**Kick-off memo: restaurant waiter robot**

Restaurants can't find enough people to carry food from the pass to the tables. They ask our dealers for a wheeled serving robot that looks like a friendly waiter, with a head, a face and arms that hold one tray. Staff load it and key in a table. It drives there, greets the guest and comes back. We expect to sell 100 a year from our catalogue at a middle price.

**What it must do**
- Carry 5 kg on the tray, with room for a plate with a 170 mm foot beside a 70 mm glass. The tray sits between 750 and 1,000 mm high and comes off for washing without tools.
- Survive a guest who leans on the tray's front corner or front edge with 150 N, and not tip over.
- Drive at 0.7 m/s or more with a full tray, climb ramps of 1 in 20, and keep its grip on floors that are out of flat by 8 mm.
- Work an 8-hour shift on one charge.
- Stop before it touches a person standing in its way. Stop functions meet PL d of ISO 13849-1.
- Stay upright when pushed with 50 N at tray height from any side.

**Where it must fit**
- It turns on the spot in a 1,000 mm aisle.
- It is at most 600 mm wide and 1,550 mm tall, and weighs at most 65 kg.
- It follows the 30 mm magnetic floor tape and reads the 125 kHz floor cards that our dealers already lay.
- It is delivered with a bought lace-edged tray cloth and ribbons. Sizes count with these on.

**Service**
One technician with hand tools reaches batteries and electronics from one side.

**Our shop**
We are a small builder of service machines. At this volume a steel tool for a large part never pays back, and two fitters build each lot.

**Design reasoning**

## What the brief loads

With x forward from the drive axle, I plan on 55 kg (540 N), centred about 335 mm high and 27 mm behind the axle. Two cases set the structure:

- **Leaning guest:** 150 N at the tray's front corner, 320 mm ahead of the axle and 180 mm to the side, plus 5 kg in the dish.
- **Push:** 50 N at tray height, 872 mm.

## Turning in the aisle

Two driven wheels on one axle turn the robot on the spot. With the axle near the middle, the tray's corner sweeps a radius of 380 mm. An axle at the rear castors, 182 mm further back, would make that 546 mm, too much for a 1,000 mm aisle. A cloth hanging over the tray's edge would sweep about 445 mm, so the tray cloth lies flat and ends inside the edge.

## Keeping the wheels on a bad floor

| Option | Result |
|---|---|
| Fixed drive wheels and four fixed castors | An 8 mm dip can leave a drive wheel in the air |
| Drive wheels pressed down by springs | The springs take weight off the castors that steady the robot |
| **Rockers** | Each drive wheel gets a fixed share of the weight |

I take the rockers. Each side has a swing arm with the drive wheel 84 mm behind its pivot and a castor ahead of it. The rear castors sit on a bridge that rocks across the robot. The chassis therefore stands on three pivots. The bridge rocks 2.2° each way, which allows 10 mm between its castors. Rubber buffers end each travel.

When the guest leans on a full tray, the resultant of 739 N lies 58 mm ahead of the axle and 37 mm to the side, inside the triangle of pivots. That side's rocker puts about 450 N on the floor, half to 60% of it through the drive wheel, depending on how the castor trails. The castor is rated for 40 kg and the gearbox output for 550 N.

## Drive

A full robot (60 kg) on a 1 in 20 ramp needs 29 N, plus about 18 N of rolling resistance. That is 1.8 N m at each 150 mm wheel. The 60 W motor gives 0.19 N m × 30 × 0.9 = 5.1 N m through its gearbox, of which the driver allows 4. At 3,000 rpm the wheel turns at 100 rpm, or 0.785 m/s.

Motor, brake and encoder are 98 mm long. In line with the axle they would leave only 50 mm a side for a reducer, so I use a right-angle gearbox and lay the motor lengthwise. The wheel screws straight to the output flange and needs no bearings of its own.

## Holding the tray

Driven shoulders would have to hold 150 N × 406 mm = 61 N m, far more than the wheel drives give, and the task needs no arm motion. The arms are fixed: a welded frame of 25 mm square tube inside printed covers.

- **Arm tube, 2 mm wall:** 65.6 N m at its root gives 53 MPa.
- **Cross beam:** the same moment twists it at 31 MPa.
- **Beam bolts:** the four M8 stand in one row, so the whole tray's moment, 150 N × 406 mm + 49 N × 278 mm = 74.5 N m, pries over half the beam's flat, 9.5 mm, and asks about 8 kN of them together. Sleeves let them be tightened without crushing the tube.
- **Shoulder plate, 4 mm:** the same 74.5 N m bends it between the posts, with up to 46 N m beside the beam. Spread over its whole 240 mm that is 72 MPa, but a corner load leans on one side, so the peak has to be worked out.
- **Tray plate, 5 mm:** 106 MPa beside the front mount.

The tray lies loose on this plate, its dish hanging in a window. The dish floor is about 205 × 270 mm.

## Frame or load-bearing skin

A laminated skin that carries the tray takes hand labour, and every opening weakens it. I let four posts carry tray, head and two electronics shelves, so the covers can be thin and come off.

## Power for a shift

At an estimated mean of 50 W, 8 hours take 400 Wh. Two 12 V, 22 Ah sealed lead batteries hold 528 Wh. A 4 kg lithium pack would save 9 kg, but this weight lies low and steadies the robot: without it, the forward push that lifts the rear castors falls from 69 N to about 53 N.

## Stopping for people

A laser scanner looks out through a slot between base and skirt. At speed its inner zone reaches 850 mm ahead of the bumper. The brakes give 107 N, or 1.8 m/s², so a full robot stops in 0.785² / (2 × 1.8) = 170 mm, after about 80 mm of reaction. The tray stands 58 mm ahead of the bumper, so 792 mm remain for these 250 mm. A wet ramp needs more of them, as shown below.

A two-channel safety controller also watches the stop button and a contact strip in each bumper half. Either of its outputs alone removes torque and closes the brakes. Eight ultrasonic sensors cover the surroundings.

## Pieces and how they are made

| Pieces | Material | Process | What it asks of the shape |
|---|---|---|---|
| Body shells, base covers, head, tray | ABS, 3 mm | thermoformed, routed | body seam just inside the widest line, 3° draft |
| Visor | acrylic, 3 mm | thermoformed | part of a ball |
| Arm covers, hatch, rings, blocks | PA12 | powder printed | no tool, so clips and curved backs are free |
| Forks, swing arms, castor bridge | aluminium 6061-T6 | milled | two set-ups, then cross holes in a jig |
| Base plate, 8 mm | aluminium 6061-T6 | laser-cut, drilled | non-magnetic round the guide sensor |
| Deck, 6 mm | steel S235 | laser-cut, tapped | stiff where it spans the swing arms |
| Shelves, brackets, tray plate | aluminium 5052-H32 | laser-cut, some bent | open bends |
| Posts, beam, arm tubes, neck | steel S235 | sawn, welded, coated | square cuts |
| Pivot pins | steel C45 | turned | a groove for an E-clip |
| Bumpers; rails | EPDM; aluminium 6063-T6 | extruded; extruded, bent | one section, snapped together |

Motors, gearboxes, wheels, castors, batteries, drivers and sensors are bought.

## Leads

Motor leads rise near the pivots, where movement is least, and pass through the deck. Leads from bumpers, floor sensors and scanner are clipped to the deck and tied to the posts. Head leads run inside the neck. The rear shell and the hatch each have one plug.

## Building and opening it

1. Fit floor sensors and forks to the base plate, then pin in the drive units and castor bridge.
2. Add bumpers, pillars, deck and welded frame.
3. Fit scanner, shelves, arm frame, neck and leads, then the wheels from below.
4. Fit base covers, front shell, forearm covers, tray and head.
5. Slide in the batteries from behind, then close the rear shell and hatch.

For service, the hatch, two plugs and four screws free the rear shell, which opens batteries, boards and drivers. With the base covers off and that side jacked up, a wheel comes off by four screws and drops through the base plate.

## Check against the brief

| Target | Verdict |
|---|---|
| 100 a year, middle price | Processes suit the volume; not costed, which must follow before release, with the rated scanner in the sum |
| 5 kg; plate beside glass | Room met: 240 mm needed, about 270 there; load to be tested with the lean |
| Tray 750–1,000 mm high, off without tools | Met: 872 mm, lifts out |
| 150 N lean | To be tested. It doesn't tip by calculation. At the middle of the front edge the tray plate sees 80 to 160 MPa, depending on how firmly its corners hold |
| 0.7 m/s, ramp 1 in 20 | Met by calculation: 0.785 m/s, 1.8 of 4 N m |
| 8 mm out of flat | Met by calculation: 8 mm under any one wheel or castor stays within the rockers' travel |
| 8 hours | To be tested: 76% of capacity at the estimated draw. Worn to 80%, the batteries hold only 422 Wh for these 400, so the draw and the wear at which they are replaced have to be settled |
| Stops before contact; PL d | Missed near tables and at tray height, as shown below; otherwise stopping is to be tested, also down a wet ramp, where it takes 608 to 713 of the zone's 850 mm. PL d is missed: the safety controller has it, but the scanner carries no such rating and must give way to one that does, which is dearer and bigger. Contact strips, torque-off inputs and brakes have no stated level either, so each stop function must be calculated from sensor to brake |
| 50 N push | To be tested: about 60 N lifts a castor fore or aft; sideways about 45 N leans it 2.2°, as shown below, and about 80 N tips it |
| 1,000 mm aisle | Room met: 760 mm with cloth; turn to be tested, as the longer near zone needs about 110 of the 120 mm left to the wall, and on a wet floor all of them |
| 600 mm wide, 1,550 mm tall | Met: about 440 and 1,400 mm |
| 65 kg | About 55 kg; to be weighed |
| Tape and cards | The sensors suit both; card reading to be tested, as the aluminium base plate surrounds the reader |
| Service from one side | Met from behind for batteries, drivers and the two main boards; missed for face board, scanner and floor sensors, which need more covers off; I ask the buyer whether that will do |

Weak spots:
- A sideways push of about 45 N already leans the robot 2.2° onto a buffer. The brief's 50 N therefore does so too, and the buyer must say if that still counts as upright; if not, the drive wheels and front castors need a wider stance. A smaller gap at the bridge's buffers could only cut the lean to 1.7°, which 8 mm of floor needs.
- Full braking needs a friction of 0.56. On a wet floor I expect 270 mm plus reaction. Down a 1 in 20 ramp the wet braking of 1.14 m/s² loses 0.49, and the stop grows to about 470 mm. From the bumper that takes 58 + 80 + 470 = 608 mm, plus the scanner's tolerance. The wet grip is a guess, and a tenth less makes that stop about 575 mm, or 713 mm in all. A zone of 500 mm would fall short of both. At 850 mm it leaves 137 mm for the tolerance, and the slow-down to creep starts 500 mm further out, at 1,350 mm. The stop must still be measured on a wet ramp before release.
- Near a table the inner zone shrinks to 100 mm, 42 mm beyond the tray. The stop at creep takes 21 mm, but a rated scanner's tolerance alone is usually 65 mm or more, so the tray may touch a guest. The zone must reach 58 + 21 + 65 = 144 mm or more, though a guest at the tray then holds the robot.
- A wall in a 1,000 mm aisle must not hold it. A hanging cloth would leave a turn only 55 mm, less than the tolerance; the flat one leaves 500 − 380 = 120 mm. The tray's corner turns at 0.13 × 380 / 168 = 0.29 m/s and needs about 45 mm to stop, or 55 mm on a wet floor. With 65 mm of tolerance that makes 110 to 120 mm. So the near zone's reach and shape have to be worked out with the rated scanner, and the turn is to be tested with them.
- Nothing looks out at tray height, so the tape must keep clear of table edges. A guest bending or seated there can be struck, so a sensor at that height must also stop the robot, to PL d; its type has to be worked out.

Open points, not yet in the model that follows:
- Release waits for the rated scanner, the stop measured on a wet ramp, the longer near zone and the turn in the aisle with it, the sensor at tray height, the PL d calculation, the shoulder plate's peak stress, the measured draw, the batteries' wear limit, the costing and the buyer's answers on service access and the sideways lean.

design.py (build123d, millimetres) builds the pieces and their assembly, and ends with product, the parts list, where each made piece names the folder of its shop programs. Its other words: bodies: what moves as one, the first standing still; joins: how the copies of a body hold; joints: a tree, each at 0 in the pose drawn; stops: copies that meet at the end of a range; couples: gears, screws, belts and cables; rolls: how it runs on the floor; cables: drawn only; order: each copy with the way it comes from, and how far; show: about six seconds of the product at work; along: threaded on before the wire is fixed; carries: the load of its use; yearly: how many are made in a year; spec: the ratings, loads, sizes and flows of such a product; drives: what moves each axis; tools: tool points with their payload. Part 1 of 4:

FILE: design.py
"""Meal delivery robot: a drive wheel and a castor on a rocking arm each side, two rear castors on a rocking bridge, and a tube frame that carries a tray and a ball head inside formed shells."""

import functools
import math

from build123d import *


FRONT, REAR = 1, -1
LEFT, RIGHT = 1, -1
SIDES = (LEFT, RIGHT)
ON = (Align.CENTER, Align.CENTER, Align.MIN)
UNDER = (Align.CENTER, Align.CENTER, Align.MAX)
UP, DOWN, AHEAD, BEHIND = (0, 0, 1), (0, 0, -1), (1, 0, 0), (-1, 0, 0)
CLEAR = {3: 3.4, 4: 4.5, 5: 5.5, 6: 6.6, 8: 9}  # clearance holes, ISO 273
PITCH = {3: 0.5, 4: 0.7, 5: 0.8, 6: 1, 8: 1.25}
LEAD_IN = 0.5
EDGE_BREAK = 0.3  # on the cut edges of plates that a hand meets
RIVET_NUT = {5: (7, 8, 12), 6: (9, 10, 14)}  # countersunk: hole, head, length
WASHER_D, WASHER_T = 12, 1  # captive under the M4 screws that clamp ABS
DOWEL_D, DOWEL_L = 5, 10
CLINCH = {4: (5.4, 7.9), 5: (6.4, 8.7)}  # self-clinching nuts: hole, body
INSERT = {4: (5, 6), 5: (6, 8)}  # heat-set inserts: hole, length


def pairs(*points):
    """Each point on the left, then on the right."""
    return [(x, side * y) for x, y in points for side in SIDES]


def around(radius, angles):
    return [(radius * math.cos(math.radians(a)), radius * math.sin(math.radians(a))) for a in angles]


# ---------------------------------------------------------------- Body shells
WALL = 3
SEAM = 1  # gap between shells
BOND = 0.1  # glue line; a gap-filling acrylic takes up what the formed shells stray
PROUD = 0.8  # gap between an arm and the body
DRAFT = 3
SKIRT_BOTTOM, SLOT_TOP, NECK_Z = 186, 228, 1072  # the rear skirt flares into the base; the two are parted in that cove
# Sections: height, back, front, half width, side seam, fullness behind and before the seam (2 is an ellipse)
BODY = [
    (154, -231, 214, 194, 35, 5.2, 2.1),
    (178, -230, 215, 193, 35, 5.2, 2.1),
    (196, -226, 217, 188, 35, 5.1, 2.1),
    (230, -238, 221, 197, 35, 5, 2.1),
    (300, -249, 223, 205, 35, 4.6, 2.1),
    (370, -252, 220, 210, 34, 4.1, 2.1),
    (460, -248, 206, 208, 17, 3.5, 2.1),
    (560, -232, 169, 194, -17, 3, 2.1),
    (640, -213, 122, 171, -49, 2.7, 2.1),
    (690, -197, 82, 151, -64, 2.6, 2.1),
    (705, -194, 72, 147, -67, 2.6, 2.1),
    (722, -204, 72, 155, -70, 2.8, 2.1),
    (755, -217, 70, 168, -72, 3, 2.2),
    (805, -220, 60, 173, -66, 3, 2.3),
    (866, -216, 41, 166, -56, 3, 2.3),
    (930, -208, 26, 151, -53, 3, 2.2),
    (985, -199, 12, 133, -53, 3.1, 2.1),
    (1030, -188, -2, 115, -53, 3.3, 2),
    (1052, -179, -9, 103, -53, 3.3, 2),
    (1063, -167, -14, 88, -53, 3, 2),
    (1072, -147, -19, 67, -53, 2.6, 2),
    (1084, -120, -26, 39, -53, 2.2, 2),
]
BODY_LEVELS = [154, 166, *range(174, 223, 6), *range(234, 670, 20), 668, *range(680, 746, 7), *range(754, 1030, 17), 1037, 1045, 1051, 1056, 1060, 1063, 1066, 1069, 1072, 1075, 1078]  # closer at cove, waist and shoulder
PARTING = {FRONT: -90, REAR: 52}  # each half runs on to this plane, and is trimmed to the seam
SONAR_Z, SONAR_PITCH, SONAR_HOLE = 360, 23, 16.25
SONARS = [(FRONT, 0), (FRONT, 40), (FRONT, -40), (REAR, 83), (REAR, -83), (REAR, 52), (REAR, -52), (REAR, 0)]  # half, angle from the centre line
MICROPHONE_Z, MICROPHONE_HOLE = 980, 10
TRIM_R = 7  # inside corners of routed notches
STRIPS = {"lower": (250, 560), "upper": (880, 1030)}  # lap strips behind the seam, from and to
LAP, LAP_T = 12, 3.5
BLOCK_H = 32  # fixing blocks; a bonding jig holds the shell by its seam, and each block and strip where the frame wants it
LOWER_FIX_Z, LOWER_FIX_Y, UPPER_FIX_Z, UPPER_FIX_Y = 448, 55, 796, 30
# The front screws are driven from behind: the lower pair under the power shelf, the upper beside the rear tab
LOWER_FRONT_Z, LOWER_FRONT_Y, UPPER_FRONT_Y = 396, 66, 62
FLOAT = 6.6  # holes that let the front shell shift on its M5 screws until the seam is even
FIX_BORE, FIX_GRIP = 11, 13  # the rear screws lie sunk in the shell, and clamp so much of block and sheet
HATCH_Z, HATCH_W, HATCH_H = 532, 130, 120  # service hatch
PANEL_Z, PANEL_W, PANEL_H = 942, 108, 128  # control panel on the back
OPENING_R = 12
HATCH_BACK, HATCH_RECESS = 11, 8  # depths of the hatch's flat back and of its switch recess
HATCH_SCREWS = pairs((49, 54), (-49, 54))
MAIN_SWITCH_AT, CHARGE_AT, RESET_AT, RELEASE_AT = (14, 22), (14, -22), (-18, 22), (-18, -22)
# Panel parts: thread, its length, collar, collar's height, depth behind the panel's face
MAIN_SWITCH, CHARGE_SOCKET, PUSH_BUTTON = (22, 16, 25, 2.2, 37), (16, 15, 20, 4, 19), (16, 15, 18, 2, 33)
KEYPAD_W, KEYPAD_H, KEYPAD_T = 84, 104, 10
KEYPAD_SCREWS = pairs((44, 34), (-44, 34))
PANEL_BACK = 14
# Adhesive clips hold each shell's leads to its wall: half, then height, angle and turn from upright of each clip
SHELL_CLIPS = {
    "front sonars": (FRONT, [(420, 40, 0), (520, 40, 0), (620, 40, 0)]),
    "microphone": (FRONT, [(910, 40, 0), (780, 40, 0)]),
    "rear sonars": (REAR, [(410, 62, 60), (470, 46, 50)]),
    "keypad": (REAR, [(880, 35, 0), (780, 35, 0), (640, 35, 0)]),
}
CLIP_PAD, CLIP_TAPE, CLIP_BORE, CLIP_RISE = 10, 0.2, 3, 3.5

# ---------------------------------------------------------------- Base covers and bumper
BASE_BOTTOM, BASE_SHOULDER, BASE_TOP, BASE_SEAM = 57, 130, 185, 35
BASE_FOOT = (-257, 270, 213, 62, 62)  # back, front, half width, rear and front corner radius
BASE_KNEE = (-245, 265, 209, 76, 60)  # the same where the top edge begins to round
BASE_CROWN = (-214, 200, 186, 88, 52)  # and where it is flat
COVER_SCREWS = {FRONT: pairs((179, 157), (126, 150), (60, 140)), REAR: pairs((-100, 158), (-150, 150))}  # rear ones
FRAME_WINDOW = (-180, 135)  # back and half width of the rear cover's opening
SCANNER_X, SCANNER_WINDOW = 120, 64  # a slot open to the seam, so that the front cover slides off under the skirt
SLOT_WALL_X, SLOT_WALL_Y, SLOT_WALL_TOP = BASE_SEAM - SEAM / 2, 181, 240  # closes the back of the slot under the front skirt
SLOT_WALL_LEG, SLOT_WALL_SCREWS = 38, pairs((47, 81))
STOP_ANGLE, STOP_Z, STOP_HOLE = 12, 102, 22.25  # round the rear right corner
BUMPER_H, BUMPER_DEPTH = 32, 10
# A bead stands proud on a thin web, so that a flat wall meets it first: 0.8 of travel closes the strip, and the web takes 15 N for that over the whole front
BEAD_W, BEAD_PROUD, BUMPER_WEB, BUMPER_HOLLOW = 5, 2, 1.5, 20
# The rail is a C section. The bumper's two feet hook behind its lips and stand on its floor, which sets the switching gap;
# pinched together, they let go, and lay strip and rail screws open. Nothing is glued
RAIL_Z, RAIL_H, RAIL_T, RAIL_SINK = 21, 35, 3, 6.8
RAIL_WALL, RAIL_SLOT, RAIL_DEEP, RAIL_MOUTH, FOOT_PLAY = 1.5, 2.2, 3.5, 28.4, 0.1
STRIP_W, STRIP_T, STRIP_PLAY, STRIP_GRIP = 10, 3, 0.3, 0.2  # contact strip, pressed between two ribs of the rail and drawn free
STRIP_Z = RAIL_Z + RAIL_H / 2

# ---------------------------------------------------------------- Chassis
PLATE_Z, PLATE_T = 24, 8
PLATE_TOP = PLATE_Z + PLATE_T
PLATE_BACK, PLATE_FRONT, PLATE_Y, PLATE_R = -251, 264, 206, 56
RAIL_SCREWS = {FRONT: ((60, 190), (0, 120)), REAR: ((10, -100, -180), (0, 120))}  # along each side, across the end
DECK_Z, DECK_T = 136, 6  # steel, as it spans the swing arms
DECK_TOP = DECK_Z + DECK_T
DECK_BACK, DECK_FRONT, DECK_Y = -175, 195, 168
DECK_CABLES, CABLE_HOLE, RAIL_HOLE = pairs((62, 40)), 28, 6
# P-clips hold the leads that cross the deck: one at its front edge, two beside each wheel and one at its back; the card reader's hangs under it
CLIP_FRONT, CLIP_X, CLIP_Y, CLIP_BACK = (180, 75), (42, -22), 124, DECK_BACK + 7
P_CLIP_W, P_CLIP_T, P_CLIP_BEND, P_CLIP_LEG, P_CLIP_GRIP = 10, 1.2, 1, 8, 2.6
LEAD_D = 4
PILLAR_D, PILLAR_THREAD = 20, 18
PILLARS = pairs((108, 158), (-100, 132))
STANDOFF_H = BASE_TOP - WALL - DECK_TOP
CASTOR_H, CASTOR_D, CASTOR_W, CASTOR_TRAIL, CASTOR_HEAD, CASTOR_STEM = 70, 50, 18, 22, 36, 15  # stem castors, M8
FRONT_CASTOR_X, REAR_CASTOR_X, REAR_CASTOR_Y, CASTOR_HOLE = 190, -182, 135, 106
BRIDGE_FOOT_Y, BRIDGE_FOOT_W, BRIDGE_DROP = 66, 24, 30  # the castor bridge's feet, which meet its buffers
SENSOR_X = (232, -65)  # guide sensor, card reader
SENSOR_L, SENSOR_W, SENSOR_H = 126, 30, 12
SENSOR_SCREWS, SENSOR_STRAP_SCREWS, SENSOR_STRAP_T = pairs((0, 45)), pairs((0, 73)), 3

# ---------------------------------------------------------------- Wheel drive
# Each swing arm is a rocker, with the drive wheel behind its pivot and a front castor ahead of it, and the rear castors' bridge rocks
# across the robot. So the chassis stands on three pivots and no spring lifts it: all the weight steadies the robot, and a fixed share
# of it presses each drive wheel down, on a ramp, in a dip, and on a floor that twists by 10 mm between the rear castors.
# Empty (54 kg, centre 335 high and 27 behind the axle), a drive wheel carries 95 N, a front castor 74 and a rear one 96.
# Rated torque and the brakes both give 53 N a wheel, 2 m/s2: the arm's reaction and the shift of weight cancel at the wheel, which
# grips at a friction of 0.56, and no castor lifts, however it trails. At the tray it takes 64 N or more, fore or aft, to lift one;
# sideways, 45 N or more leans the robot 2.2 degrees onto a buffer of the bridge, and 80 starts to tip it.
# From 0.785 m/s the loaded robot stops in 170 mm, or 270 on a wet floor, and runs 80 more while the stop circuit answers.
# Stations along the axle are measured from the robot's middle
WHEEL_D, WHEEL_W, WHEEL_IN, WHEEL_WEB = 150, 40, 148, 10
AXLE_Z = WHEEL_D / 2
# The wheel is screwed to the gearbox's output flange, ISO 9409-1-31.5-4-M5, which runs in the gearbox's own bearings.
# With the base covers off, that side jacked up and four screws out, it slides off its spigot and drops out through the base plate
OUTPUT_D, OUTPUT_BORE, OUTPUT_THREAD, SPIGOT_L = 40, 20, 7, 3
WHEEL_SCREWS, WHEEL_DOWEL = around(15.75, (45, 135, 225, 315)), around(15.75, [0])
WHEEL_PLAY, WHEEL_WINDOW, WHEEL_NOTCH = 4.5, WHEEL_D + 6, 116  # room beside the wheel, and for it in base plate and deck
GEARBOX_IN, GEARBOX_HEAD, GEARBOX_NOSE, GEARBOX_D, RATIO = 26, 60, 45, 64, 30  # a bevel stage in the square head, two planetary stages in the round body
MOTOR_AT = GEARBOX_IN + GEARBOX_HEAD / 2
FLANGE_D, FLANGE_T, PILOT_L = 86, 4, 7  # pilot 64 h7
GEARBOX_HOLES = around(39.5, [22.5 + 45 * k for k in range(8)])
GEARBOX_SCREWS = GEARBOX_HOLES[1:7]  # the nose covers the other two
MOTOR_SCREWS = pairs((23.5, 23.5), (-23.5, 23.5))
MOTOR_FLANGE, MOTOR_L, BRAKE_L, ENCODER_L = 6, 58, 24, 16
ARM_IN, ARM_W, RING_T, RING_D = 102, 36, 10, 90  # the arm thins to a ring round the gearbox
ARM_OUT, ARM_MID, RING_AT = ARM_IN + ARM_W, ARM_IN + ARM_W / 2, ARM_IN + ARM_W - RING_T
ARM_NECK, ARM_TAIL, ARM_TAIL_H, ARM_STEP = 28, 72, 45, RING_D / 2 + 1
NOSE_H, NOSE_X, NOSE_END = 2 * (AXLE_Z - CASTOR_H), FRONT_CASTOR_X - 28, FRONT_CASTOR_X + CASTOR_HEAD / 2
CASTORS = pairs((FRONT_CASTOR_X, ARM_MID), (REAR_CASTOR_X, REAR_CASTOR_Y))
PIVOT_X, PIN_D, PIN_HEAD, BUSH_D, BUSH_L = 84, 12, (18, 3), 14, 12
GROOVE_W, PIN_GROOVE_D, E_CLIP_D, E_CLIP_T, E_CLIP_MOUTH = 1.15, 9, 18.5, 1.1, 7.6  # DIN 6799: the clip is pushed on from above, beside the motor
FORK_L, FORK_W, FORK_H, FORK_FLOOR, FORK_GAP = 50, 50, 60, 13, ARM_W + 2.4
FORK_OUT = FORK_W / 2
FORK_SCREWS, FORK_DOWELS, FORK_DOWEL_PROUD = [(16, 0), (-16, 0)], [(16, 12), (-16, -12)], 4  # the dowels aim the wheel within 0.15 degree
# The first dowel places a fork. The second only aims it, in a slot that points at the first, so their distance may stray by 0.5
DOWEL_SLOT_W, DOWEL_SLOT_TRAVEL, DOWEL_SLOT_DEPTH = DOWEL_D + 0.03, 1, FORK_DOWEL_PROUD + 1
BUFFER_D, BUFFER_H, BUFFER_Y, LOWER_BUFFER_X = 20, 10, RING_AT + RING_T / 2, -60


def swing(reach, offset, gap):
    """The angle at which a face of a rocker, offset from its centre line, has closed a gap to a buffer's far edge."""
    return math.degrees(math.atan2(offset + gap, reach) - math.asin(offset / math.hypot(reach, offset + gap)))


BUMP = math.degrees(math.asin((DECK_Z - BUFFER_H - AXLE_Z - RING_D / 2) / PIVOT_X))
DROOP = swing(PIVOT_X - LOWER_BUFFER_X + BUFFER_D / 2, ARM_TAIL_H / 2, AXLE_Z - ARM_TAIL_H / 2 - PLATE_TOP - BUFFER_H)
ROCK = swing(BRIDGE_FOOT_Y + BUFFER_D / 2, BRIDGE_DROP, AXLE_Z - BRIDGE_DROP - PLATE_TOP - BUFFER_H)

# ---------------------------------------------------------------- Frame and electrics
TUBE, POST_WALL, ARM_WALL, TUBE_R = 25, 1.5, 2, 3
POST_X, POST_Y = (-130, -15), 100
POSTS = pairs(*((x, POST_Y) for x in POST_X))
FLAT_T, FOOT_W, VENT = 5, 36, 8
FOOT_SCREWS_X, CLAMP_X = (-155, 10), -72.5
TIE_Z, TIE_W, TIE_T, TIE_BUNDLE = (230, 360, 480), 4.8, 1.3, 4.4  # cable ties hold a row of leads behind each post
SHOULDER_Z, SHOULDER_T = 820, 4
SHOULDER_TABS = (-190, 34)
SHOULDER_CABLE_X = -57
POST_L = SHOULDER_Z - DECK_TOP - FLAT_T
POWER_Z, BOARDS_Z, SHELF_T, SHELF_Y = 420, 600, 2, 85
POWER_BACK, POWER_FRONT = -222, 178
SHELF_SCREW_Y = 55
SHELF_SCREWS = pairs(*((x, SHELF_SCREW_Y) for x in POST_X))
POWER_CABLES, BOARD_CABLES = [*pairs((142, 40)), (-72.5, -14)], pairs((-44, 64), (68, 64))
BOARDS_BACK, BOARDS_FRONT = -172, 90
# The rear shell's plug on the left and the hatch's on the right go up into the board shelf, 60 inside the hatch's opening
BULKHEADS, BULKHEAD_D, BULKHEAD_HOLE = pairs((-157, 68)), 16, 16.2
BULKHEAD_NOSE, BULKHEAD_BACK, PLUG_L = 11.5, 12, 40  # GX16, from the flange
HATCH_LOOP = (-186, -124)  # the far corner of the slack in the hatch's leads
BATTERY, BATTERY_X = (181, 77, 167), -70
POLE_D, POLE_H, POLE_THREAD, BOOT_H, BOOT_STRETCH, POLE_FUSE, FUSE_FLOOR = 12, 5, 9, 14, 0.4, (44, 20, 22), 2
BOX_T, BOX_H, BOX_PLAY, MAT_T, CLAMP_T = 1.5, 60, 2, 4, 3  # the box is 185 x 160 inside, for two batteries of up to 183 x 79
BATTERY_Z = DECK_TOP + BOX_T + MAT_T
BATTERY_TOP = BATTERY_Z + BATTERY[2]
CLAMP_W, PAD_T, PAD_SQUEEZE, PAD_Y = 40, 10, 3.2, 50  # foam under each clamp, drawn free; its 32% squeeze takes up the battery's tolerance
CLAMP_LIP = BATTERY_TOP + PAD_T - PAD_SQUEEZE
BOX_SCREWS = pairs((65, 50), (-65, 50))
SCANNER_Z, SCANNER_BRACKET_SCREWS, SCANNER_SCREWS = 162, pairs((0, 50)), pairs((15, 12), (-15, 12))
# Units on the power shelf: middle, length, width, height; each has a screw lug at both ends. The fuses lie just inside the hatch
UNITS = {"driver": ([(62, 40), (62, -40)], 84, 62, 24), "converter": ([(-178, 48), (-178, -48)], 42, 44, 18), "contactor": ([(-72.5, 35)], 44, 44, 50), "fuse": ([(-178, 0)], 50, 29, 24), "terminals": ([(-72.5, -55)], 66, 20, 16)}
LUG, LUG_T = 6, 2
UNIT_SCREWS = [(x + way * (length / 2 + LUG), y) for places, length, *_ in UNITS.values() for x, y in places for way in (1, -1)]
SAFETY_X, SAFETY_SIZE = 42, (96, 84, 40)  # the safety controller hangs under the board shelf, its length across the robot
SAFETY_SCREWS = pairs((SAFETY_X, SAFETY_SIZE[0] / 2 + LUG))
BOARD_T, BOARD_CORNER, BOARD_LIFT = 1.6, 3, 8
BOARD, CONTROLLER_X, STOP_BOARD_X = (110, 84), -112, 28  # both boards on the shelf are of one size
BOARD_HOLES = pairs(*((x * (BOARD[0] / 2 - 5), BOARD[1] / 2 - 5) for x in (1, -1, 0)))
# Sockets on the boards: middle and turn. Only sockets that are wired alike take the same plug
CONTROLLER_SOCKETS = {
    "5 V": (37, -35, 0), "12 V": (20, -35.5, 0), "drivers": (-15, -36, 0), "guide sensor": (34, 36, 180), "front sonars": (18, 36, 180), "scanner": (-17, 36, 180), "microphone": (-34, 36, 180),
    "stop board": (49, -20, 90), "face": (49, 0, 90), "card reader": (49, 20, 90), "speakers": (-49, -19, -90), "rear sonars": (-49, -4, -90), "keypad": (-49, 11, -90),
}  # fmt: skip
STOP_SOCKETS = {
    "supply": (-36, 33, 180), "contactor": (-17, 35, 180), "torque off": (16, 36, 180), "left brake": (34, 33, 180), "hatch": (-46, 10, -90), "controller": (-49, -20, -90),
    "stop button": (-35, -35, 0), "rear strip": (-21, -36, 0), "front strip": (-11, -36, 0), "right brake": (20, -33, 0), "safety controller": (47, 0, 90),
}  # fmt: skip
BOARD_STANDOFFS = [(x0 + x, y) for x0 in (CONTROLLER_X, STOP_BOARD_X) for x, y in BOARD_HOLES]

# ---------------------------------------------------------------- Arms and tray
ARM_SHELL = 2.2  # wall of the arm covers
ELBOW_X, ELBOW_Z, ELBOW_R, ELBOW_Y = -86, 848, 45, 205
UPPER_ARM_X, UPPER_ARM_W, UPPER_ARM_TOP = -88, 68, 1052
UPPER_ARM_FACE = [(204, 835), (203, 880), (196, 930), (184, 982), (171, 1025), (157, 1062)]  # half width over the arms, height
# The upper arms come off with the rear shell, to which each is screwed on three bosses: height, angle
ARM_BOSSES, BOSS_D = [(915, 82), (915, 73), (990, 77)], 14
BEAM_Z, BEAM_Y = SHOULDER_Z + SHOULDER_T + TUBE / 2, 191
BEAM_BOLTS = pairs((ELBOW_X, 45), (ELBOW_X, 98))
SLEEVE_D, SLEEVE_HOLE, SLEEVE_L = 14, 14.5, TUBE - ARM_WALL  # the bolts clamp through sleeves in the beam
ARM_TUBE_Y, ARM_TUBE_BACK, ARM_TUBE_END = BEAM_Y - TUBE / 2, ELBOW_X + TUBE / 2, 250
ELBOW_SCREWS, ELBOW_PAD, ELBOW_GAP = around(16, (30, 150, 270)), 10, 0.5  # screws and pad
ELBOW_RING, EAR_RING, RING_H, RING_WEB = (46, 31), (56.5, 45.5), 12, 2  # outer and inner radius
FINGER_L, FINGER_T, FINGER_H, BARB = 14, 1.5, 4.2, 0.8  # the discs' snap fingers: 1.2% strain, 14 N to prise a disc out
WRIST_Y, WRIST_H = 197, 50
FOREARM_BACK, FOREARM_END, FOREARM_H, FOREARM_IN = -28, 272, 59, 156  # its front end
FOREARM_SCREWS_X, MOUNTS_X = (40, 205), (70, 238)
NOTCH = {FRONT: -22, REAR: ELBOW_X - TUBE / 2 - 4}  # the shells are notched this far for the arm frame
NOTCH_H = TUBE + 9
TRAY_TOP, TRAY_BACK, TRAY_FRONT, TRAY_Y, TRAY_R = 872, 28, 335, 197, 25
TRAY_BAY = (47, 100)  # the back edge clears the chest: how far forward, half width
DISH_X, DISH_L, DISH_W, DISH_R, DISH_SLOPE, DISH_FLOOR = 192, 232, 296, 36, 25, TRAY_TOP - 20
# The tray lifts off to be washed. Its dish drops into a window of the tray plate, which bears its whole rim: 150 N on a front corner gives 100 MPa in the plate
TRAY_PLATE_T, TRAY_PLATE_INSET, DISH_ROOM = 5, 3, 4.5
TRAY_PLATE_Z = TRAY_TOP - WALL - TRAY_PLATE_T
TUBE_BOTTOM, TUBE_TOP = BEAM_Z - TUBE / 2, BEAM_Z + TUBE / 2
MOUNT_D, MOUNT_H, MOUNT_STUD, MOUNT_SINK = 20, TRAY_PLATE_Z - TUBE_TOP, 18, 13.6
MOUNTS, FOREARM_SCREWS = (pairs(*((x, ARM_TUBE_Y) for x in row)) for row in (MOUNTS_X, FOREARM_SCREWS_X))
MOUNT_PLAY = 2  # the forearms keep so far from the mounts and the plate

# ---------------------------------------------------------------- Head
HEAD_X, HEAD_Z, HEAD_R, EAR_Y = -74, 1234, 166, 156
CHIN_HOLE = 44  # for the neck
# The visor's edge from the side, about the head's centre
VISOR_EDGE = [(-23, 182), (-24, 150), (-21, 119), (-14, 99), (-4, 86), (11, 78), (28, 73), (47, 63), (63, 46), (72, 25), (75, 1), (71, -23), (64, -43), (62, -60), (67, -76), (79, -94), (93, -109), (110, -124), (132, -142)]
VISOR_TILT, VISOR_GAP, HEAD_SEAM = 20, 0.4, 0.3
HEAD_SPLIT = 1.5  # between the halves: each seats on an ear of the bracket, and this takes up what their depths and its width stray
EAR_SCREWS, EAR_HOLE = around(34, (90, 210, 330)), 44
EAR_GAP = 1.5  # round each ear's disc: the sound leaves here
SPEAKER_SCREWS, SPEAKER_DEPTH = pairs((21, 21), (-21, 21)), 34
NECK_D, NECK_WALL, NECK_BORE, NECK_TOP = 38, 2, 30, 1090
NECK_FOOT_Z = BEAM_Z + TUBE / 2
NECK_L = NECK_TOP - NECK_FOOT_Z - 2 * FLAT_T
NECK_SCREWS = around(30, (45, 315, 135, 225))  # four M5 on a 60 circle
HEAD_BRACKET_T, HEAD_BRACKET_W = 4, 74
VISOR_TABS = [(-23, 135), (72, 22), (84, -100)]  # where lap tabs lie under the visor's edge
CHIN_TAB = 298  # and the angle of one under the seam between the halves
HEAD_COVER_X = -70  # the seam of the round cover on the back of the head
COVER_TAB = 117  # the angle from ahead of a lap tab behind each ear, which centres it
HEAD_COVER_SCREW = 60  # its two screws, at top and bottom, lie at this angle to its axis
FACE_BOARD, FACE_AT, FACE_TILT, FACE_HOLES = (130, 160), (38, 12), 20, pairs((-22, 64), (40, 64))
FACE_LEG_X, FACE_SOCKET = 48, (57, 44, 90)


# ---------------------------------------------------------------- Frames of reference
def at(point, z_dir=UP, x_dir=None):
    return (Plane(point, x_dir, z_dir) if x_dir else Plane(point, z_dir=z_dir)).location


def across(side, x, y, z):
    """A frame on the left or right whose z points outward and whose y points up."""
    return at((x, side * y, z), (0, side, 0), (-side, 0, 0))


def drive(side, station=0, x=0):
    """The frame of a drive unit: x forward, z out along the axle. The right unit is the left one turned over."""
    return at((x, side * station, AXLE_Z), (0, side, 0), AHEAD)


def motor(side):
    return drive(side) * at((GEARBOX_NOSE, 0, MOTOR_AT), AHEAD, (0, -side, 0))


FACE = Pos(HEAD_X + FACE_AT[0], 0, HEAD_Z + FACE_AT[1]) * Rot(0, 90 - FACE_TILT, 0)
HEAD = Pos(HEAD_X, 0, HEAD_Z)
VISOR = Rot(0, 90 - VISOR_TILT, 0)
HEAD_COVER = HEAD * Rot(0, -90, 0)
HEAD_COVER_WAYS = [Rot(0, 0, turn) * Rot(0, HEAD_COVER_SCREW, 0) for turn in (0, 180)]


# ---------------------------------------------------------------- The body's skin
def body_row(z):
    """The body's section at any height, on curves that pass through the rows and never overshoot them."""
    k = min(max(sum(row[0] <= z for row in BODY) - 1, 0), len(BODY) - 2)
    step = BODY[k + 1][0] - BODY[k][0]
    t, row = (z - BODY[k][0]) / step, []
    for i in range(1, 7):
        before, now, after = ((BODY[j + 1][i] - BODY[j][i]) / (BODY[j + 1][0] - BODY[j][0]) for j in (max(k - 1, 0), k, min(k + 1, len(BODY) - 2)))
        p, q = (2 * a * now / (a + now) if a * now > 0 else 0 for a in (before, after))
        row.append(BODY[k][i] + step * (now * t * t * (3 - 2 * t) + p * t * (1 - t) ** 2 + q * t * t * (t - 1)))
    return row


def skin_point(half, z, angle):
    """A point of the front or rear half; angle is 0 on the centre line, 90 at the left seam and -90 at the right one."""
    back, front, width, seam, *fullness = body_row(z)
    depth, n = (front - seam, fullness[1]) if half == FRONT else (seam - back, fullness[0])
    c, s = math.cos(math.radians(angle)), math.sin(math.radians(angle))
    r = (abs(c) ** n + abs(s) ** n) ** (-1 / n)
    return Vector(seam + half * depth * r * c, (width - depth * r * c * math.tan(math.radians(DRAFT))) * r * s, z)


def skin_normal(half, z, angle):
    along = skin_point(half, z, angle + 0.1) - skin_point(half, z, angle - 0.1)
    return along.cross(skin_point(half, z + 0.1, angle) - skin_point(half, z - 0.1, angle)).normalized() * half


def under_skin(half, z, angle, depth):
    """The point at height z that lies depth under the skin."""
    above = z
    for _ in range(4 if depth else 0):
        above = z + depth * skin_normal(half, above, angle).Z
    point = skin_point(half, above, angle) - skin_normal(half, above, angle) * depth
    return Vector(point.X, point.Y, z)


def on_skin(half, z, angle=0):
    """A frame on the skin: z points out of it, x up along it."""
    normal = skin_normal(half, z, angle)
    return at(skin_point(half, z, angle), normal, Vector(UP) - normal * normal.Z)


def body_section(half, z, depth):
    """Half a section, carried on past the seam at its draft."""
    points = [under_skin(half, z, angle, depth) for angle in range(-90, 91, 9)]
    x = PARTING[half] - half * depth
    feet = [Vector(x, p.Y + side * abs(p.X - x) * math.tan(math.radians(DRAFT)), z) for p, side in ((points[0], RIGHT), (points[-1], LEFT))]
    return Wire([Edge.make_line(feet[0], points[0]), Edge.make_spline(points, parameters=list(range(len(points)))), Edge.make_line(points[-1], feet[1]), Edge.make_line(feet[1], feet[0])])


@functools.cache
def body(half, depth):
    """The front or rear half of the body as a solid, depth under the skin."""
    return Solid.make_loft([body_section(half, z, depth) for z in BODY_LEVELS])


def seam_line(half):
    """The edge of a shell from the side. It stays just inside the widest line."""
    return [(body_row(z)[3] + half * SEAM / 2, z) for z in (*BODY_LEVELS[:-7], NECK_Z + 20)]


def shell_outline(half):
    """What a shell covers from the side: up to the seam, and round the arm frame."""
    edge, low = seam_line(half), SLOT_TOP if half == FRONT else SKIRT_BOTTOM
    with BuildSketch() as outline:
        with BuildLine():
            Spline(edge)
            Polyline(edge[-1], (half * 300, edge[-1][1]), (half * 300, edge[0][1]), edge[0])
        make_face()
        with Locations((0, (low + NECK_Z) / 2)):
            Rectangle(600, NECK_Z - low, mode=Mode.INTERSECT)
        with Locations((NOTCH[half] - half * 50, BEAM_Z)):
            RectangleRounded(100, NOTCH_H, TRIM_R, mode=Mode.SUBTRACT)
    return outline.sketch


def back_window(z, width, height, grow=0):
    """A rounded opening through the back, cut square to the parting."""
    with BuildPart() as window:
        with BuildSketch(Plane.YZ.offset(-300)):
            with Locations((0, z)):
                RectangleRounded(width + 2 * grow, height + 2 * grow, OPENING_R + grow)
        extrude(amount=160)
    return window.part


def strip(points, thickness, radius):
    """The section of bent sheet along the middle line through points, with this inside radius."""
    with BuildSketch() as section:
        with BuildLine():
            FilletPolyline(*points, radius=radius + thickness / 2)
        trace(line_width=thickness)
    return section.sketch


def turned(profile):
    """A round piece from its half section (radius, height)."""
    with BuildPart() as part:
        with BuildSketch(Plane.XZ):
            with BuildLine():
                Polyline(*profile, close=True)
            make_face()
        revolve(axis=Axis.Z)
    return part.part


def bores(points, d, z, depth=-1000):
    """Upright holes that start at height z and run down (or up) by depth."""
    return [Solid.make_cylinder(d / 2, abs(depth), Plane((x, y, z), z_dir=UP if depth > 0 else DOWN)) for x, y in points]


def holes(points, d):
    """Upright holes right through a piece."""
    return bores(points, d, 500)


# ---------------------------------------------------------------- Body shells
SHELL_FIXINGS = [(y, z) for z, y in pairs((LOWER_FIX_Z, LOWER_FIX_Y), (UPPER_FIX_Z, UPPER_FIX_Y))]
SONAR_EYES = [(0, side * SONAR_PITCH / 2) for side in SIDES]
ARM_SEATS = {side: [on_skin(REAR, z, side * angle) for z, angle in ARM_BOSSES] for side in SIDES}


def shell(half):
    with BuildPart() as part:
        add(body(half, 0))
        add(body(half, WALL), mode=Mode.SUBTRACT)
        extrude(Plane.XZ * shell_outline(half), amount=250, both=True, mode=Mode.INTERSECT)
        eyes = [on_skin(half, SONAR_Z, angle) * Pos(eye) for which, angle in SONARS if which == half for eye in SONAR_EYES]
        with Locations(*eyes):
            Cylinder(SONAR_HOLE / 2, 24, mode=Mode.SUBTRACT)
    return part.part


def make_front_shell():
    with BuildPart() as part:
        add(shell(FRONT))
        with Locations(on_skin(FRONT, MICROPHONE_Z)):
            Cylinder(MICROPHONE_HOLE / 2, 20, mode=Mode.SUBTRACT)
    return part.part


def make_rear_shell():
    with BuildPart() as part:
        add(shell(REAR))
        add([back_window(HATCH_Z, HATCH_W, HATCH_H), back_window(PANEL_Z, PANEL_W, PANEL_H)], mode=Mode.SUBTRACT)
        with BuildSketch(Plane.YZ.offset(-300)):
            with Locations(SHELL_FIXINGS):
                Circle(FIX_BORE / 2)
        extrude(amount=120, mode=Mode.SUBTRACT)
        with Locations(*ARM_SEATS[LEFT], *ARM_SEATS[RIGHT]):
            Cylinder(CLEAR[4] / 2, 12, mode=Mode.SUBTRACT)
    return part.part


def make_seam_strip(which, side):
    """Bonded inside the front shell; the rear shell's edge laps over it."""
    low, high = STRIPS[which]
    sections = []
    for k in range(13):
        z = low + (high - low) * k / 12
        back, front, _, seam, *_ = body_row(z)
        ahead, behind = (side * math.degrees(math.acos(LAP / reach)) for reach in (front - seam, seam - back))
        stations = [(FRONT, ahead, BOND), (FRONT, side * 90, BOND), (REAR, behind, SEAM)]
        outer, inner = ([under_skin(half, z, angle, WALL + gap + t) for half, angle, gap in stations] for t in (0, LAP_T))
        sections.append(Face(Wire.make_polygon(outer + inner[::-1])))
    with BuildPart() as part:
        loft(sections)
    return part.part


def make_front_block(x, y, z):
    """Bonded inside the front shell, with two heat-set inserts that the frame's screws draw back."""
    with BuildPart() as part:
        with BuildSketch(Plane.YZ.offset(x)):
            with Locations((0, z)):
                RectangleRounded(2 * y + 26, BLOCK_H, 5)
                RectangleRounded(2 * y - 24, BLOCK_H - 14, 4, mode=Mode.SUBTRACT)
        extrude(amount=60)
        add(body(FRONT, WALL + BOND), mode=Mode.INTERSECT)
        with Locations(*(at((x, side * y, z), BEHIND) for side in SIDES)):
            Cylinder(INSERT[5][0] / 2, INSERT[5][1] + 4, align=UNDER, mode=Mode.SUBTRACT)
    return part.part


def rear_screw_ways(x, y, z, sheet):
    with BuildPart() as ways:
        with Locations(*(at((x, side * y, z), BEHIND) for side in SIDES)):
            Cylinder(CLEAR[5] / 2, 2 * FIX_GRIP + 2)
            with Locations((0, 0, FIX_GRIP - sheet)):
                Cylinder(FIX_BORE / 2, 40, align=ON)
    return ways.part


def make_rear_block():
    with BuildPart() as part:
        with BuildSketch(Plane.YZ.offset(SHOULDER_TABS[0])):
            with Locations((0, UPPER_FIX_Z)):
                RectangleRounded(2 * UPPER_FIX_Y + 26, BLOCK_H, 5)
                RectangleRounded(2 * UPPER_FIX_Y - 24, BLOCK_H - 14, 4, mode=Mode.SUBTRACT)
        extrude(amount=-60)
        add(body(REAR, WALL + BOND), mode=Mode.INTERSECT)
        add(rear_screw_ways(SHOULDER_TABS[0], UPPER_FIX_Y, UPPER_FIX_Z, SHOULDER_T), mode=Mode.SUBTRACT)
    return part.part


HATCH, PANEL = on_skin(REAR, HATCH_Z), on_skin(REAR, PANEL_Z)


def make_hatch_frame():
    """Bonded behind the opening: it seats the hatch and takes the shell's two lower screws."""
    with BuildPart() as part:
        add(back_window(HATCH_Z, HATCH_W, HATCH_H, 11))
        with Locations(HATCH * Pos(0, 0, -HATCH_BACK - 9)):
            Box(200, 200, 60, align=ON, mode=Mode.INTERSECT)
        with BuildSketch(Plane.YZ.offset(POWER_BACK)):
            with Locations((0, LOWER_FIX_Z + 3)):
                RectangleRounded(2 * LOWER_FIX_Y + 26, BLOCK_H - 4, 5)
        extrude(amount=-60)
        add(body(REAR, WALL + BOND), mode=Mode.INTERSECT)
        add(back_window(HATCH_Z, HATCH_W, HATCH_H) & HATCH * Pos(0, 0, -HATCH_BACK) * Solid.make_box(200, 200, 40, Plane((-100, -100, 0))), mode=Mode.SUBTRACT)
        add(back_window(HATCH_Z, HATCH_W - 40, HATCH_H - 24), mode=Mode.SUBTRACT)
        with Locations(*(HATCH * Pos(x, y, -HATCH_BACK) for x, y in HATCH_SCREWS)):
            Cylinder(INSERT[4][0] / 2, 12, align=UNDER, mode=Mode.SUBTRACT)
        add(rear_screw_ways(POWER_BACK, LOWER_FIX_Y, LOWER_FIX_Z, SHELF_T), mode=Mode.SUBTRACT)
    return part.part


def make_hatch():
    with BuildPart() as part:
        add(back_window(HATCH_Z, HATCH_W, HATCH_H, -0.8))
        with Locations(HATCH * Pos(0, 0, -HATCH_BACK)):
            Box(200, 200, 40, align=ON, mode=Mode.INTERSECT)
        add(body(REAR, 0), mode=Mode.INTERSECT)
        with BuildSketch(Plane(HATCH).offset(-HATCH_RECESS)):
            RectangleRounded(72, 84, 10)
            with Locations(HATCH_SCREWS):
                Circle(4.5)
        extrude(amount=20, mode=Mode.SUBTRACT)
        with BuildSketch(Plane(HATCH)):
            with Locations(HATCH_SCREWS):
                Circle(CLEAR[4] / 2)
            for place, sizes in ((MAIN_SWITCH_AT, MAIN_SWITCH), (CHARGE_AT, CHARGE_SOCKET), (RESET_AT, PUSH_BUTTON), (RELEASE_AT, PUSH_BUTTON)):
                with Locations(place):
                    Circle(sizes[0] / 2 + 0.3)
        extrude(amount=-20, mode=Mode.SUBTRACT)
    return part.part


def make_control_panel():
    """Bonded in from inside by its flange; the keypad lies sunk in it."""
    with BuildPart() as part:
        add(back_window(PANEL_Z, PANEL_W, PANEL_H, 10) & body(REAR, WALL + BOND))
        add(back_window(PANEL_Z, PANEL_W, PANEL_H, -0.8) & body(REAR, 0))
        with Locations(PANEL * Pos(0, 0, -PANEL_BACK)):
            Box(200, 200, 40, align=ON, mode=Mode.INTERSECT)
        with BuildSketch(Plane(PANEL).offset(WALL - PANEL_BACK)):
            RectangleRounded(KEYPAD_H + 1, KEYPAD_W + 1, 5)
        extrude(amount=20, mode=Mode.SUBTRACT)
        with BuildSketch(Plane(PANEL)):
            RectangleRounded(60, 50, 5)
            with Locations(KEYPAD_SCREWS):
                Circle(CLEAR[3] / 2)
        extrude(amount=-20, mode=Mode.SUBTRACT)
    return part.part


# ---------------------------------------------------------------- Base covers
def base_section(z, sizes, inset):
    back, front, width, rear_r, front_r = sizes
    with BuildSketch(Plane.XY.offset(z)) as section:
        with Locations(((back + front) / 2, 0)):
            Rectangle(front - back - 2 * inset, 2 * (width - inset))
        fillet(section.vertices().group_by(Axis.X)[0], rear_r - inset)
        fillet(section.vertices().group_by(Axis.X)[-1], front_r - inset)
    return section.sketch.face()


@functools.cache
def base(depth, below=0):
    """The base as a solid, depth under its skin and carried on below its lower edge."""
    mix = lambda a, b, share: [p + (q - p) * share for p, q in zip(a, b)]
    foot = mix(BASE_FOOT, BASE_KNEE, -below / (BASE_SHOULDER - BASE_BOTTOM))
    turns = [math.radians(a) for a in (0, 12, 24, 36, 48, 60, 72, 82, 90)]
    with BuildPart() as part:
        loft([base_section(BASE_BOTTOM - below, foot, depth), base_section(BASE_SHOULDER, BASE_KNEE, depth)])
        loft([base_section(BASE_SHOULDER + (BASE_TOP - BASE_SHOULDER - depth) * math.sin(a), mix(BASE_KNEE, BASE_CROWN, 1 - math.cos(a)), depth * math.cos(a)) for a in turns])
    return part.part


def cover_window(half):
    with BuildSketch() as window:
        if half == FRONT:
            with Locations((SCANNER_X + SCANNER_WINDOW / 2, 0)):
                RectangleRounded(150, SCANNER_WINDOW, TRIM_R, align=(Align.MAX, Align.CENTER))
        else:
            with Locations((FRAME_WINDOW[0] + 150, 0)):
                RectangleRounded(300, 2 * FRAME_WINDOW[1], 30)
    return window.sketch


def on_corner(z, angle):
    """A point of the base's rear right corner, below its shoulder."""
    back, _, width, r, _ = (p + (q - p) * (z - BASE_BOTTOM) / (BASE_SHOULDER - BASE_BOTTOM) for p, q in zip(BASE_FOOT, BASE_KNEE))
    return Vector(back + r, r - width, z) - Vector(*around(r, [angle])[0])


STOP_UP, STOP_ALONG = on_corner(STOP_Z + 1, STOP_ANGLE) - on_corner(STOP_Z, STOP_ANGLE), Vector(*around(1, [STOP_ANGLE - 90])[0])
STOP = at(on_corner(STOP_Z, STOP_ANGLE), STOP_ALONG.cross(STOP_UP), STOP_ALONG)
STOP_GRIP = WALL + 1.4  # the nut bears on the hollow of the corner


def make_base_cover(half):
    with BuildPart() as part:
        add(base(0))
        add(base(WALL, 2), mode=Mode.SUBTRACT)
        split(bisect_by=Plane((BASE_SEAM + half * SEAM / 2, 0, 0), z_dir=(half, 0, 0)))
        extrude(Plane.XY.offset(BASE_TOP + 1) * cover_window(half), amount=-8, mode=Mode.SUBTRACT)
        add(holes(COVER_SCREWS[half], CLEAR[4]), mode=Mode.SUBTRACT)
        if half == REAR:
            with Locations(STOP):
                Cylinder(STOP_HOLE / 2, 12, mode=Mode.SUBTRACT)
    return part.part


def make_slot_wall():
    """It stands on the deck on two legs, between which the motors' leads pass."""
    t, (screw_x, screw_y) = SHELF_T, SLOT_WALL_SCREWS[0]
    leg = strip([(screw_x + 9, DECK_TOP + t / 2), (SLOT_WALL_X - t / 2, DECK_TOP + t / 2), (SLOT_WALL_X - t / 2, SLOT_TOP)], t, t)
    with BuildPart() as part:
        with BuildSketch(Plane.YZ.offset(SLOT_WALL_X)):
            with Locations((0, (SKIRT_BOTTOM + SLOT_WALL_TOP) / 2)):
                RectangleRounded(2 * SLOT_WALL_Y, SLOT_WALL_TOP - SKIRT_BOTTOM, 2)
        extrude(amount=-t)
        for side in SIDES:
            extrude(Plane.XZ.offset(side * screw_y) * leg, amount=SLOT_WALL_LEG / 2, both=True)
        add(holes(SLOT_WALL_SCREWS, CLEAR[4]), mode=Mode.SUBTRACT)
    return part.part


# ---------------------------------------------------------------- Bumper
def rim_corners(half, out):
    """The corners of one half of the base plate's edge, out from it by so much."""
    start, end, y = BASE_SEAM + half * SEAM / 2, (PLATE_FRONT if half == FRONT else PLATE_BACK) + half * out, PLATE_Y + out
    return [(start, -y), (end, -y), (end, y), (start, y)]


def along_rim(half, section):
    """A section (out from the rail's floor, up from its middle) swept round one half of the base."""
    corners = rim_corners(half, RAIL_T)
    with BuildPart() as part:
        with BuildLine() as path:
            FilletPolyline(*corners, radius=PLATE_R + RAIL_T)
        sweep(Plane((*corners[0], STRIP_Z), x_dir=(0, -1, 0), z_dir=BEHIND) * section, path.line)
    return part.part


def both_ways(upper):
    """An outline from its upper half."""
    return [*upper, *((out, -up) for out, up in upper[::-1])]


def bumper_section(hollow=True):
    face, tip, top, neck = BUMPER_DEPTH - BEAD_PROUD, STRIP_T + STRIP_PLAY, BUMPER_H / 2, RAIL_MOUTH / 2
    barb, hook, shoulder = RAIL_H / 2 - RAIL_WALL - 2 * FOOT_PLAY, RAIL_SLOT - FOOT_PLAY, RAIL_DEEP + FOOT_PLAY
    with BuildSketch() as section:
        Polygon(*both_ways([(face, top), (shoulder, top), (shoulder, neck), (hook, neck), (hook, barb), (hook - 0.6, barb), (0, neck)]), align=None)
        fillet(section.vertices().group_by(Axis.X)[-1], 4)
        if hollow:
            RectangleRounded(2 * (face - BUMPER_WEB), BUMPER_HOLLOW, 1, mode=Mode.SUBTRACT)
        with Locations(((tip + BUMPER_DEPTH) / 2, 0)):  # the bead, whose back presses the contact strip
            SlotOverall(BUMPER_DEPTH - tip, BEAD_W)
    return section.sketch


def make_bumper(half):
    return along_rim(half, bumper_section())


def make_contact_strip(half):
    with BuildSketch() as section:
        Rectangle(STRIP_T, STRIP_W, align=(Align.MIN, Align.CENTER))
    return along_rim(half, section.sketch)


def rail_outline():
    """The rail's section: a rib beside the strip, then wall and lip."""
    rib, wall, lip, top = (STRIP_W - STRIP_GRIP) / 2, RAIL_H / 2 - RAIL_WALL, RAIL_MOUTH / 2, RAIL_H / 2
    ribs = [(0, rib), (RAIL_SLOT, rib), (RAIL_SLOT, rib + RAIL_WALL), (0, rib + RAIL_WALL)]
    return both_ways([*ribs, (0, wall), (RAIL_SLOT, wall), (RAIL_SLOT, lip), (RAIL_DEEP, lip), (RAIL_DEEP, top), (-RAIL_T, top)])


def rail_screws(half):
    """Where the screws go through a rail into the plate's edge: point on the rail's face, outward direction."""
    (along, over), z, end = RAIL_SCREWS[half], PLATE_Z + PLATE_T / 2, rim_corners(half, RAIL_T)[1][0]
    return [((x, side * (PLATE_Y + RAIL_T), z), (0, side, 0)) for x in along for side in SIDES] + [((end, y, z), (half, 0, 0)) for y in (-over[1], *over)]


RAIL_LEAD_Y = -30  # each contact strip's lead comes in at the robot's end, 59 or more from the castors and far from the wheels


def rail_lead(half):
    """Where the lead leaves the back of a rail; z points inward."""
    return at((rim_corners(half, 0)[1][0], RAIL_LEAD_Y, STRIP_Z), (-half, 0, 0))


def make_rail(half):
    with BuildSketch() as section:
        Polygon(*rail_outline(), align=None)
    with BuildPart() as part:
        add(along_rim(half, section.sketch))
        for screw in rail_screws(half):
            add(at(*screw) * turned([(0, 0), (RAIL_SINK / 2, 0), (CLEAR[3] / 2, (CLEAR[3] - RAIL_SINK) / 2), (CLEAR[3] / 2, -RAIL_T), (0, -RAIL_T)]), mode=Mode.SUBTRACT)
        with Locations(rail_lead(half)):
            Cylinder(RAIL_HOLE / 2, 10, mode=Mode.SUBTRACT)
    return part.part

# ---------------------------------------------------------------- Arms
def upper_arm_body(inset):
    with BuildPart() as part:
        with BuildSketch(Plane.XZ):
            with Locations((UPPER_ARM_X, ELBOW_Z)):
                Rectangle(UPPER_ARM_W - 2 * inset, UPPER_ARM_TOP - UPPER_ARM_W / 2 - ELBOW_Z, align=(Align.CENTER, Align.MIN))
            with Locations((UPPER_ARM_X, UPPER_ARM_TOP - UPPER_ARM_W / 2)):
                Circle(UPPER_ARM_W / 2 - inset)
        extrude(amount=-220)
        with BuildSketch(Plane.YZ):
            with BuildLine():
                face = [(y - inset, z) for y, z in UPPER_ARM_FACE]
                Spline(face)
                Polyline(face[-1], (80 - inset, face[-1][1]), (80 - inset, face[0][1]), face[0])
            make_face()
        extrude(amount=-150, mode=Mode.INTERSECT)
        fillet([e for e in part.edges() if e.bounding_box().min.Y > 140 and e.center().Z > ELBOW_Z + 1], 7 - inset)
        with Locations(across(LEFT, ELBOW_X, ELBOW_Y - inset, ELBOW_Z)):
            Cylinder(ELBOW_R - inset, 80, align=UNDER)
    return part.part


@functools.cache
def make_upper_arm(side):
    if side == RIGHT:
        with BuildPart() as part:
            add(mirror(make_upper_arm(LEFT), Plane.XZ, mode=Mode.PRIVATE))
        return part.part
    elbow = across(LEFT, ELBOW_X, ELBOW_Y, ELBOW_Z)
    with BuildPart() as part:
        add(upper_arm_body(0))
        add(upper_arm_body(ARM_SHELL), mode=Mode.SUBTRACT)
        with Locations(elbow):  # pad for the ring's screws
            Cylinder(23, ELBOW_PAD, align=UNDER)
        with Locations((ELBOW_X + 20, BEAM_Y + 2, BEAM_Z)):  # it slides over the arm frame from behind
            Box(40, 80, TUBE + 4, align=(Align.MIN, Align.MAX, Align.CENTER), mode=Mode.SUBTRACT)
        add(body(REAR, -PROUD), mode=Mode.SUBTRACT)
        add([seat * Solid.make_cylinder(BOSS_D / 2, 80) & upper_arm_body(ARM_SHELL / 2) for seat in ARM_SEATS[LEFT]])
        with Locations(*ARM_SEATS[LEFT], *(elbow * Pos(screw) for screw in ELBOW_SCREWS)):
            Cylinder(INSERT[4][0] / 2, 2 * (INSERT[4][1] + 2), mode=Mode.SUBTRACT)
    return part.part


def forearm_body(inset):
    with BuildPart() as part:
        with BuildSketch(Plane.XZ.offset(inset - ELBOW_Y)):
            with Locations(((FOREARM_BACK + FOREARM_END) / 2, BEAM_Z)):
                SlotOverall(FOREARM_END - FOREARM_BACK - 2 * inset, FOREARM_H - 2 * inset)
        extrude(amount=ELBOW_Y - FOREARM_IN)
        fillet(part.edges().group_by(Axis.Y)[-1], 13 - inset)
        with Locations((TRAY_BACK - inset, ELBOW_Y, TRAY_PLATE_Z - MOUNT_PLAY - inset)):  # flat under the tray plate
            Box(FOREARM_END, 120, 20, align=(Align.MIN, Align.CENTER, Align.MIN), mode=Mode.SUBTRACT)
        with BuildSketch(Plane.YZ.offset(ELBOW_X - inset)):  # the square wrist between elbow and forearm
            with Locations((WRIST_Y - 40, BEAM_Z)):
                RectangleRounded(80 - 2 * inset, WRIST_H - 2 * inset, 4 - inset)
        extrude(amount=FOREARM_BACK + FOREARM_H / 2 - ELBOW_X)
    return part.part


@functools.cache
def make_forearm(side):
    if side == RIGHT:
        with BuildPart() as part:
            add(mirror(make_forearm(LEFT), Plane.XZ, mode=Mode.PRIVATE))
        return part.part
    seats = [(x, ARM_TUBE_Y) for x in FOREARM_SCREWS_X]
    with BuildPart() as part:
        add(forearm_body(0))
        add(forearm_body(ARM_SHELL), mode=Mode.SUBTRACT)
        split(bisect_by=Plane((0, FOREARM_IN, 0), z_dir=(0, 1, 0)))
        add(bores(seats, 15, TUBE_BOTTOM, (TUBE - FOREARM_H) / 2 + 1))
        add(bores(seats, CLEAR[5], TUBE_BOTTOM, -20) + bores(seats, 10.5, TUBE_BOTTOM - 4, -20), mode=Mode.SUBTRACT)
        with BuildSketch(Plane.XY.offset(TUBE_TOP)):  # it slides past the tray mounts
            with Locations([(x, FOREARM_IN) for x in MOUNTS_X]):
                SlotCenterToCenter(2 * (ARM_TUBE_Y - FOREARM_IN), MOUNT_D + 2 * MOUNT_PLAY, rotation=90)
        extrude(amount=MOUNT_H, mode=Mode.SUBTRACT)
        with Locations(across(LEFT, ELBOW_X, ELBOW_Y, ELBOW_Z)):
            Cylinder(ELBOW_R + SEAM, 120, mode=Mode.SUBTRACT)
        split(bisect_by=Plane.YZ.offset(ELBOW_X + 32))
        add(body(FRONT, -PROUD), mode=Mode.SUBTRACT)
    return part.part


def make_ring(radii, screws, middle, coned):
    """A ring with a web for its screws, and a groove that the disc snaps into."""
    outer, inner = radii
    with BuildPart() as part:
        with BuildSketch(Plane.XZ) as section:
            with BuildLine():
                Polyline((middle, 0), (outer, 0), *([(outer, 1), (inner + 1.5, RING_H)] if coned else [(outer, RING_H)]), (inner + 0.7, RING_H), (inner, RING_H - 1), (inner, RING_WEB + 3.8), (inner + 1.2, RING_WEB + 2.6), (inner + 1.2, RING_WEB), (middle, RING_WEB), close=True)
            make_face()
            if not coned:
                fillet(section.vertices().group_by(Axis.X)[-1].sort_by(Axis.Y)[-1], 5)
        revolve(axis=Axis.Z)
        add(holes(screws, CLEAR[4]), mode=Mode.SUBTRACT)
    return part.part


def make_disc(radii, gap, rim_height):
    """A low dome on three posts. From each a spring finger runs round to a barb, ramped at 30 degrees to go in and 45 to come out."""
    bore = radii[1]
    r, out, low, post = bore - gap, bore - 0.3, RING_WEB + 0.5, 4
    sections = [  # from and length along the bore, and the section
        (0, post, [(out - post, RING_WEB), (out, RING_WEB), (out, rim_height - 1.5), (out - post, rim_height - 1.5)]),
        (post, FINGER_L, [(out - FINGER_T, low), (out, low), (out, low + FINGER_H), (out - FINGER_T, low + FINGER_H)]),
        (post + FINGER_L - 3, 3, [(out, low), (bore + BARB, low + 1.9), (bore + BARB, low + 2.4), (out, low + 3.5)]),
    ]
    with BuildPart() as part:
        with BuildSketch(Plane.XZ):
            with BuildLine():
                Polyline((0, rim_height + 2), (0, rim_height - 1.5), (r, rim_height - 1.5), (r, rim_height))
                TangentArc((0, rim_height + 2), (r, rim_height), tangent=(1, 0))
            make_face()
        revolve(axis=Axis.Z)
        for angle in (0, 120, 240):
            for start, length, section in sections:
                with BuildSketch(Plane.XZ.rotated((0, 0, angle + math.degrees(start / bore)))):
                    Polygon(*section, align=None)
                revolve(axis=Axis.Z, revolution_arc=math.degrees(length / bore))
    return part.part


# ---------------------------------------------------------------- Tray
def tray_outline(inset=0):
    with BuildSketch() as outline:
        with Locations(((TRAY_BACK + TRAY_FRONT) / 2, 0)):
            RectangleRounded(TRAY_FRONT - TRAY_BACK - 2 * inset, 2 * (TRAY_Y - inset), TRAY_R - inset)
        depth, half_width = TRAY_BAY[0] - TRAY_BACK, TRAY_BAY[1]
        radius = (half_width**2 + depth**2) / (2 * depth)
        with Locations((TRAY_BAY[0] - radius, 0)):
            Circle(radius + inset, mode=Mode.SUBTRACT)
    return outline.sketch


def dish(grow, length, width):
    """All that lies above the tray's top face, grown down into the tray by so much."""
    spread = grow * math.tan(math.radians(45 - DISH_SLOPE / 2))
    with BuildPart() as part:
        with BuildSketch(Plane.XY.offset(TRAY_TOP - grow)):
            with Locations((DISH_X, 0)):
                Rectangle(length, width)
        extrude(amount=14, taper=-DRAFT)
        with BuildSketch(Plane.XY.offset(TRAY_TOP - grow)):
            with Locations((DISH_X, 0)):
                RectangleRounded(DISH_L + 2 * spread, DISH_W + 2 * spread, DISH_R + spread)
        extrude(amount=TRAY_TOP - DISH_FLOOR, dir=DOWN, taper=DISH_SLOPE)
        fillet(part.edges().group_by(Axis.Z)[0], 6 + grow)
        fillet(part.faces().filter_by(Axis.Z).sort_by(Axis.Z)[1].inner_wires()[0].edges(), 6 - grow)
    return part.part


def make_tray():
    with BuildPart() as part:
        add(dish(WALL, 400, 440))
        add(dish(0, 420, 460), mode=Mode.SUBTRACT)
        extrude(Plane.XY.offset(TRAY_TOP + 1) * tray_outline(), amount=-40, mode=Mode.INTERSECT)
    return part.part


# ---------------------------------------------------------------- Head
def visor_outline(back):
    """What the visor covers from the side, its edge moved back by so much."""
    edge = [(x - back, z) for x, z in VISOR_EDGE]
    with BuildSketch() as outline:
        with BuildLine():
            Spline(edge)
            Polyline(edge[-1], (200, edge[-1][1]), (200, edge[0][1]), edge[0])
        make_face()
    return outline.sketch


def head_dome(side, depth):
    """One half of the ball, with a flat for the ear."""
    r, flat = HEAD_R - depth, EAR_Y - depth
    with BuildPart() as part:
        with BuildSketch():
            with BuildLine():
                rim = (math.sqrt(r * r - flat * flat), side * flat)
                RadiusArc((r, 0), rim, -side * r)
                Polyline(rim, (0, side * flat), (0, 0), (r, 0))
            make_face()
        revolve(axis=Axis.Y)
    return part.part


def make_head_half(side):
    with BuildPart() as part:
        add(head_dome(side, 0))
        add(head_dome(side, WALL), mode=Mode.SUBTRACT)
        split(bisect_by=Plane((0, side * HEAD_SPLIT / 2, 0), z_dir=(0, side, 0)))
        split(bisect_by=Plane.YZ.offset(HEAD_COVER_X + HEAD_SEAM))
        extrude(Plane.XZ * visor_outline(VISOR_GAP), amount=200, both=True, mode=Mode.SUBTRACT)
        with Locations(across(side, 0, EAR_Y, 0)):
            Cylinder(EAR_HOLE / 2, 20, mode=Mode.SUBTRACT)
            with Locations(EAR_SCREWS + SPEAKER_SCREWS):
                Cylinder(CLEAR[4] / 2, 20, mode=Mode.SUBTRACT)
        add(bores([(0, 0)], CHIN_HOLE, -HEAD_R / 2), mode=Mode.SUBTRACT)
    return part.part


def make_visor():
    """Its z is the axis on which it is formed."""
    with BuildPart() as part:
        Sphere(HEAD_R, arc_size1=0, align=ON)
        Sphere(HEAD_R - WALL, mode=Mode.SUBTRACT)
        extrude(VISOR.inverse() * (Plane.XZ * visor_outline(0)), amount=200, both=True, mode=Mode.INTERSECT)
    return part.part
